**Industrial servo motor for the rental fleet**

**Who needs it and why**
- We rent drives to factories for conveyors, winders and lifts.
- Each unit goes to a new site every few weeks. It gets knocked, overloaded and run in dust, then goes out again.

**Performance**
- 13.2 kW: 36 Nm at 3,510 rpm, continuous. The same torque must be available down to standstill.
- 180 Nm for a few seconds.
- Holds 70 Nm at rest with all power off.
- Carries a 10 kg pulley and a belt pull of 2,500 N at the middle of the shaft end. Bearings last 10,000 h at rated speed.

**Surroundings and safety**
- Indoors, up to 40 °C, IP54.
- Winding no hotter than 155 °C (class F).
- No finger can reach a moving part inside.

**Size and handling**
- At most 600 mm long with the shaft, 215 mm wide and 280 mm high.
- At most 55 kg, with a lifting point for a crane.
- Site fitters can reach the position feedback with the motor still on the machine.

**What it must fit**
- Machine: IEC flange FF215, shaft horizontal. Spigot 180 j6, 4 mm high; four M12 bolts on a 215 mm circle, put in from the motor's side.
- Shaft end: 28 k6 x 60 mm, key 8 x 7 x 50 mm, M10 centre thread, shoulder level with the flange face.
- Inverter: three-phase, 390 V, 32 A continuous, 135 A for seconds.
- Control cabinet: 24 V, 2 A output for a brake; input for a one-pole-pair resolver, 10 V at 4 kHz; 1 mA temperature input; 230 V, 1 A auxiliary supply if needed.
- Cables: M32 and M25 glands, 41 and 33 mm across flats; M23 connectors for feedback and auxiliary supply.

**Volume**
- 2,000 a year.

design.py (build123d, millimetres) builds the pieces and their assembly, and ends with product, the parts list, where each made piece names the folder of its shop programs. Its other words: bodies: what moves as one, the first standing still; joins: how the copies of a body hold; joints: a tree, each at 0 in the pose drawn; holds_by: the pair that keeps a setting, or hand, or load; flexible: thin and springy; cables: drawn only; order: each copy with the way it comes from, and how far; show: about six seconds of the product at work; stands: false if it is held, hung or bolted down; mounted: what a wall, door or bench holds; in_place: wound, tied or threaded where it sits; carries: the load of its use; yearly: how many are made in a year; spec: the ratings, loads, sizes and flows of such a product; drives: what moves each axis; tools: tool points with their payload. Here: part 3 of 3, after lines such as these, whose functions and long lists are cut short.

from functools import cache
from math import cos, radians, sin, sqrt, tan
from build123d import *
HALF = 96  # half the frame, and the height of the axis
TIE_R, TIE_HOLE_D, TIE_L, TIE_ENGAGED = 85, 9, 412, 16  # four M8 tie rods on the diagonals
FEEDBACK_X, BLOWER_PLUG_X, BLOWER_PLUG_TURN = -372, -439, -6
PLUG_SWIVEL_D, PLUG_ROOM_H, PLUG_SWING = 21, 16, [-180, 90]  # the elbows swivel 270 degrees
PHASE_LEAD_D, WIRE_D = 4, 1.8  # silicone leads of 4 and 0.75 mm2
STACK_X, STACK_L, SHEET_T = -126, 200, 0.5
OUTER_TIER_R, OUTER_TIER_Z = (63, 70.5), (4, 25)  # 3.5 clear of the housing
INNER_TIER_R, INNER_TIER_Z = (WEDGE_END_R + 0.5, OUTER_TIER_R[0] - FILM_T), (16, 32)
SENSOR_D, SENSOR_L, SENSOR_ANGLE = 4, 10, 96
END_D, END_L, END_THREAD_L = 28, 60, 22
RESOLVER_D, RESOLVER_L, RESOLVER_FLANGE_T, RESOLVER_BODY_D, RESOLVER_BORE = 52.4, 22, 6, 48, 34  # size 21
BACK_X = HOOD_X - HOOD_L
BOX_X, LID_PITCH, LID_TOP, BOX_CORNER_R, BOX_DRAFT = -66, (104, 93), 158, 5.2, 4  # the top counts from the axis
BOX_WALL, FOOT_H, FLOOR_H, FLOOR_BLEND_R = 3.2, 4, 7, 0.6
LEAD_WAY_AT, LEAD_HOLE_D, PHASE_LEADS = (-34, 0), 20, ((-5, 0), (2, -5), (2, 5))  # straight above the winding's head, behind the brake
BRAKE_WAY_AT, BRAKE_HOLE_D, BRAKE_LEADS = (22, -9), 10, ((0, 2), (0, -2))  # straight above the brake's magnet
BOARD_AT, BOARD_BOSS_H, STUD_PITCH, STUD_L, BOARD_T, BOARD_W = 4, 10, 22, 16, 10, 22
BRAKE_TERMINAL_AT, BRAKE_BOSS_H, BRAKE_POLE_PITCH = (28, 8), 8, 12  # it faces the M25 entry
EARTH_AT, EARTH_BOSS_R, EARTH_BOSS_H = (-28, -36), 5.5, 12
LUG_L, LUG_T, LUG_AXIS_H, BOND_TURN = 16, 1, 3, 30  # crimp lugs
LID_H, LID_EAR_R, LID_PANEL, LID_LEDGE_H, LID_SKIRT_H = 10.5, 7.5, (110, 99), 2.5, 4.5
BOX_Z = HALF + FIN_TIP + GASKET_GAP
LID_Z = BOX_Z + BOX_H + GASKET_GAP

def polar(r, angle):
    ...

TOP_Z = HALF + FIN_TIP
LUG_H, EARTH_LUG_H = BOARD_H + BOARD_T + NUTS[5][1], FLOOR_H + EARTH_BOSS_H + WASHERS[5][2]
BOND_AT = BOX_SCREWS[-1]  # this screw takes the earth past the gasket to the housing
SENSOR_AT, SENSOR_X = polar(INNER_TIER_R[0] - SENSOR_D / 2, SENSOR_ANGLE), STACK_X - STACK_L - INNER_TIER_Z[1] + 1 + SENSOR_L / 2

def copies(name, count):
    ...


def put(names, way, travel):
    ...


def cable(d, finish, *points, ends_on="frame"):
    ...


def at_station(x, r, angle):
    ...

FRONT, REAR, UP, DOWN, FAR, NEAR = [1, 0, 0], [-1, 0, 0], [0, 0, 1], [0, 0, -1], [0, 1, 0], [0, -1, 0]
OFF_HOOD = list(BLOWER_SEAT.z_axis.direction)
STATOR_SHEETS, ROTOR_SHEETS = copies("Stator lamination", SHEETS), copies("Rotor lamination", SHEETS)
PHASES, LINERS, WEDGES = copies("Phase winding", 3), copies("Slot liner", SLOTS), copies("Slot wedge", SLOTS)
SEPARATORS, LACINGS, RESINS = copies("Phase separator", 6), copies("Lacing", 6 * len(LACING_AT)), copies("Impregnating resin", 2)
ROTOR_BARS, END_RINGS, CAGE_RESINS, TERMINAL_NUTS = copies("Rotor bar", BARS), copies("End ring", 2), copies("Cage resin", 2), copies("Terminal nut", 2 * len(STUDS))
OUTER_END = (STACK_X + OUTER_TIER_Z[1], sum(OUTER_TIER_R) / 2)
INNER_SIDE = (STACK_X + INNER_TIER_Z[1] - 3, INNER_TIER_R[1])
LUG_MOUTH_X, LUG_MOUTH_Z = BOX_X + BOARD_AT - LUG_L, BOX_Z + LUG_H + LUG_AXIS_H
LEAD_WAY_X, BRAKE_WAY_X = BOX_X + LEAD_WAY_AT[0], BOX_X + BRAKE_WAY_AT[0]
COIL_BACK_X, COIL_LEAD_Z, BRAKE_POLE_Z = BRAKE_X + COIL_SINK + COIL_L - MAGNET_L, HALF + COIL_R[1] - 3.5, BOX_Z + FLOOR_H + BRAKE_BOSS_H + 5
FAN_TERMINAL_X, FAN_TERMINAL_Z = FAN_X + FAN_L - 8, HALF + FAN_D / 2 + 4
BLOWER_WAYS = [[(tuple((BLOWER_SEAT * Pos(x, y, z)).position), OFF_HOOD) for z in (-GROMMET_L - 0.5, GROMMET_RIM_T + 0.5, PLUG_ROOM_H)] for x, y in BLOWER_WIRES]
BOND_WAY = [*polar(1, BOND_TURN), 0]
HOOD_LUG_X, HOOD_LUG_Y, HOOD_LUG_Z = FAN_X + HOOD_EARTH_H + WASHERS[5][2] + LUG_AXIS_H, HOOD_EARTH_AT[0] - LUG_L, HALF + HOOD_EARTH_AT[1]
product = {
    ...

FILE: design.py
    # Rails. The inverter, the fuses, the brake's contact and varistor, and the stop button lie in the control cabinet.
    #   390 V three-phase, 28.7 A, and 120 A for the seconds of peak torque that the inverter allows: entry M32, studs U, V, W, three 4 mm2 leads to the windings, star point inside.
    #   Protective earth: entry M32, earth screw in the box, one 4 mm2 lead on to the housing.
    #   24 V, 1.46 A, from the inverter's brake output: entry M25, brake terminal, two 0.75 mm2 leads to the release coil.
    #   10 V at 4 kHz, from the resolver input: feedback plug pins 1 and 2, cosine on 4 and 5, sine on 6 and 7, one six-core cable.
    #   1 mA, from the temperature input, which trips the inverter: feedback plug pins 11 and 12, two leads to the sensor.
    #   230 V single-phase, 0.25 A, from a 1 A fuse: blower plug pins 1 and 2 to the fan's terminal; its earth pin to the hood's earth screw and on to the fan.
    # A stop cuts the inverter's output and the 24 V, and the magnets then apply the brake.
    "cables": [
        # The phase leads drop straight from the bush that grips them onto the winding's head, 17 behind the brake's disc; their slack stays in the box.
        *[cable(PHASE_LEAD_D, colour, ((LUG_MOUTH_X, stud, LUG_MOUTH_Z), REAR), ((LEAD_WAY_X + x, y, BOX_Z + 3), DOWN), ((LEAD_WAY_X + x, y, HALF + sqrt(r * r - y * y)), DOWN))
          for colour, stud, (x, y), r in zip(("black rubber", "brown rubber", "grey rubber"), (0, -STUD_PITCH, STUD_PITCH), PHASE_LEADS, (OUTER_TIER_R[1], *2 * [INNER_TIER_R[1]]))],
        *[cable(3, "white rubber", (at_station(*OUTER_END, 270 + side * 30), [0.6, -side, -0.5]), (at_station(*INNER_SIDE, 270 + side * 3), [0, -side, 0.3])) for side in (-1, 1)],
        # The brake's leads leave the back of the magnet through a grommet of their own, 27 in front of the disc.
        *[cable(WIRE_D, colour, ((COIL_BACK_X, BRAKE_WAY_AT[1] + y, COIL_LEAD_Z), FRONT), ((BRAKE_WAY_X + x, BRAKE_WAY_AT[1] + y, COIL_LEAD_Z + 8), UP),
                ((BRAKE_WAY_X + x, BRAKE_WAY_AT[1] + y, BOX_Z + FLOOR_H + 1), UP), ((BOX_X + BRAKE_TERMINAL_AT[0] + pole * BRAKE_POLE_PITCH / 2, BRAKE_TERMINAL_AT[1] - 7, BRAKE_POLE_Z), FAR))
          for colour, (x, y), pole in zip(("red rubber", "blue rubber"), BRAKE_LEADS, (-1, 1))],
        cable(4, "grey rubber", ((FEEDBACK_X - 6, 2, HALF + RESOLVER_BODY_D / 2), UP), ((FEEDBACK_X - 4, 2, TOP_Z - 10), UP), ((FEEDBACK_X - 2, 2, TOP_Z + PLUG_ROOM_H), UP),
              ends_on="feedback elbow"),
        *[cable(1, colour, ((SENSOR_X - SENSOR_L / 2, SENSOR_AT[0] + dy, HALF + SENSOR_AT[1]), REAR), ((FEEDBACK_X + 8, -3 + dy, HALF + SENSOR_AT[1]), REAR),
                ((FEEDBACK_X + 1, -3 + dy, HALF + SENSOR_AT[1] + 7), UP), ((FEEDBACK_X + 1, -3 + dy, TOP_Z + PLUG_ROOM_H), UP), ends_on="feedback elbow")
          for colour, dy in (("brown rubber", -0.6), ("white rubber", 0.6))],
        *[cable(WIRE_D, colour, ((*way[0][0][:2], FAN_TERMINAL_Z), UP), *way, ends_on="blower elbow") for colour, way in zip(("brown rubber", "blue rubber"), BLOWER_WAYS)],
        cable(WIRE_D, "green rubber", ((HOOD_LUG_X, HOOD_LUG_Y, HOOD_LUG_Z + 1), NEAR), *BLOWER_WAYS[2], ends_on="blower elbow"),
        cable(WIRE_D, "green rubber", ((HOOD_LUG_X, HOOD_LUG_Y, HOOD_LUG_Z - 1), NEAR), ((FAN_TERMINAL_X, 7, FAN_TERMINAL_Z - 2), NEAR)),
        cable(3.5, "green rubber", ((BOX_X + EARTH_AT[0] + LUG_L, EARTH_AT[1], BOX_Z + EARTH_LUG_H + LUG_AXIS_H), FRONT),
              ((BOX_X + BOND_AT[0] - LUG_L * BOND_WAY[0], BOND_AT[1] - LUG_L * BOND_WAY[1], BOX_Z + FLOOR_H + LUG_AXIS_H), BOND_WAY)),
    ],
    "order": [
        {"put": ["Housing-1"]},
        {"group": "stator", "steps": [
            *[put(sheet, REAR, 5) for sheet in STATOR_SHEETS],
            put(LINERS, REAR, STACK_L + 10),
            *[{"put": [phase], "in_place": "wound"} for phase in PHASES],
            put(WEDGES, REAR, STACK_L + 40),
            put(SEPARATORS[:3], FRONT, 30),
            put(SEPARATORS[3:], REAR, 30),
            put("Temperature sensor-1", REAR, 20),
            {"put": LACINGS, "in_place": "tied"},
            {"put": RESINS, "in_place": "poured"}]},  # the laced stator is dipped, and baked at 150 C
        put("@stator", REAR, 315),
        put("Dowel-1", FRONT, 15),
        put("Dowel-2", REAR, 15),
        {"group": "rotor core", "steps": [*[put(sheet, REAR, 5) for sheet in ROTOR_SHEETS], put(ROTOR_BARS, REAR, STACK_L + 10), put("End ring-1", FRONT, 10), put("End ring-2", REAR, 10),
                                          {"put": CAGE_RESINS, "in_place": "poured"}]},  # the welded core is impregnated under vacuum and baked, and then ground
        {"group": "front end", "steps": [{"put": ["Flange shield-1"]}, put("Dowel-3", REAR, 15), put("Shield O-ring-1", REAR, 16)]},

        {"group": "rotor", "steps": [
            {"put": ["Shaft-1"]},
            put("@rotor core", REAR, 285),
            put("Core circlip-1", REAR, 70),
            put("Brake key-1", UP, 10),
            # With the brake's hub on, the rotor is balanced to G2.5; the screws that go into the end rings for this differ for each rotor and are left out
            put(["Brake magnet-1", "Brake coil-1", "Brake armature-1"], FRONT, 150),
            put(["Front bearing inner ring-1", "Front bearing outer ring-1"], FRONT, 100),
            put("Front circlip-1", FRONT, 75),
            put(["Rear bearing inner ring-1", "Rear bearing outer ring-1"], REAR, 50),
            put("Rear circlip-1", REAR, 30),
            put("@front end", FRONT, 105),
            put(copies("Brake screw", 6), FRONT, 55)]},  # the brake's gap lies open all round now, for a feeler gauge
        put("@rotor", FRONT, 380),
        {"group": "rear end", "steps": [{"put": ["Rear shield-1"]}, put("Shield O-ring-2", FRONT, 50), put("Wave spring-1", FRONT, 25)]},
        put("@rear end", REAR, 60),
        put(copies("Tie rod", 4), REAR, TIE_L),
        put(copies("Tie washer", 4), REAR, 15),
        put(copies("Tie nut", 4), REAR, 15),
        put(["Resolver stator-1", "Resolver rotor-1"], REAR, 45),
        put("Tail washer-1", REAR, 25),
        put("Tail screw-1", REAR, 35),
        put(copies("Resolver claw", 3), REAR, 45),
        put(copies("Claw screw", 3), REAR, 45),
        {"group": "cover", "steps": [{"put": ["Resolver cover-1"]}, put("Cover O-ring-1", FRONT, 10)]},
        put("@cover", REAR, 15),
        put(copies("Cover screw", 4), REAR, 25),
        put("Feedback plug flange-1", UP, 10),
        put(copies("Feedback plug screw", 4), UP, 15),
        put("Feedback plug-1", UP, 10),
        put("Lead bush-1", UP, 30),
        put("Brake grommet-1", UP, 15),
        put("Box gasket-1", UP, 10),
        put("Terminal box-1", UP, 10),
        put("Earth lug-1", UP, 50),
        put(copies("Box washer", 4), UP, 50),
        put(copies("Box screw", 4), UP, 70),
        put("Terminal board-1", UP, 45),
        put(copies("Board screw", 2), UP, 50),
        put("Brake terminal-1", UP, 50),
        put("Brake terminal screw-1", UP, 55),
        put(TERMINAL_NUTS[:3], UP, 30),
        put(copies("Ring lug", 3), UP, 30),
        put(copies("Terminal washer", 3), UP, 30),
        put(copies("Terminal spring washer", 3), UP, 30),
        put(TERMINAL_NUTS[3:], UP, 30),
        put("Earth washer-1", UP, 40),
        put("Earth lug-2", UP, 40),
        put("Earth screw-1", UP, 50),
        put(["Blanking plug M32-1", "Blanking plug M25-1"], FAR, 15),
        put("Lid gasket-1", UP, 10),
        put("Lid-1", UP, 10),
        put(copies("Lid screw", 4), UP, 25),
        put("Collar-1", REAR, 30),
        put(copies("Collar screw", 4), REAR, 35),
        {"group": "blower", "steps": [
            {"put": ["Hood-1"]},
            put(["Fan frame-1", "Fan impeller-1"], FRONT, 55),
            put("Earth washer-2", FRONT, 40),
            put("Hood earth lug-1", FRONT, 40),
            put("Earth screw-2", FRONT, 50),
            put("Guard-1", REAR, 10),
            put(copies("Fan screw", 4), REAR, 20),
            put("Hood grommet-1", OFF_HOOD, 10),
            put("Blower plug flange-1", OFF_HOOD, 10),
            put(copies("Blower plug screw", 4), OFF_HOOD, 15),
            put("Blower plug-1", OFF_HOOD, 10)]},
        put("@blower", REAR, 15),
        put(copies("Hood screw", 4), REAR, 65),
        put("Plug cap-1", FAR, 25),
        put("Plug cap-2", [*polar(1, 90 + BLOWER_PLUG_TURN), 0], 25),
        put("Lifting eye-1", UP, 20),
        put("Output key-1", UP, 10),
    ],
    "show": [
        {"move": {"blower": 720}, "seconds": 1},
        {"move": {"shaft": 720, "blower": 2160}, "seconds": 2, "steady": True},
        {"move": {"shaft": 540, "blower": 2880}, "seconds": 1},
        {"move": {"shaft": 0, "blower": 4320}, "seconds": 2},
    ],
    "stands": False,
    "mounted": ["Flange shield-1"],
    "carries": [{"on": ["Shaft-1"], "newtons": 2500}],
    "spec": {
        "grams": 48000,
        "size": [END_L - BACK_X + 6, 2 * HALF, LID_Z + LID_H],
        "mates": [["Flange shield-1", "PCD 215"], ["Shaft-1", "M10"]],
        "volts": 390,
        "watts": 13200,
        "ip": 54,
        "loads": [{"joint": "shaft", "newton_metres": 180}],
    },
}
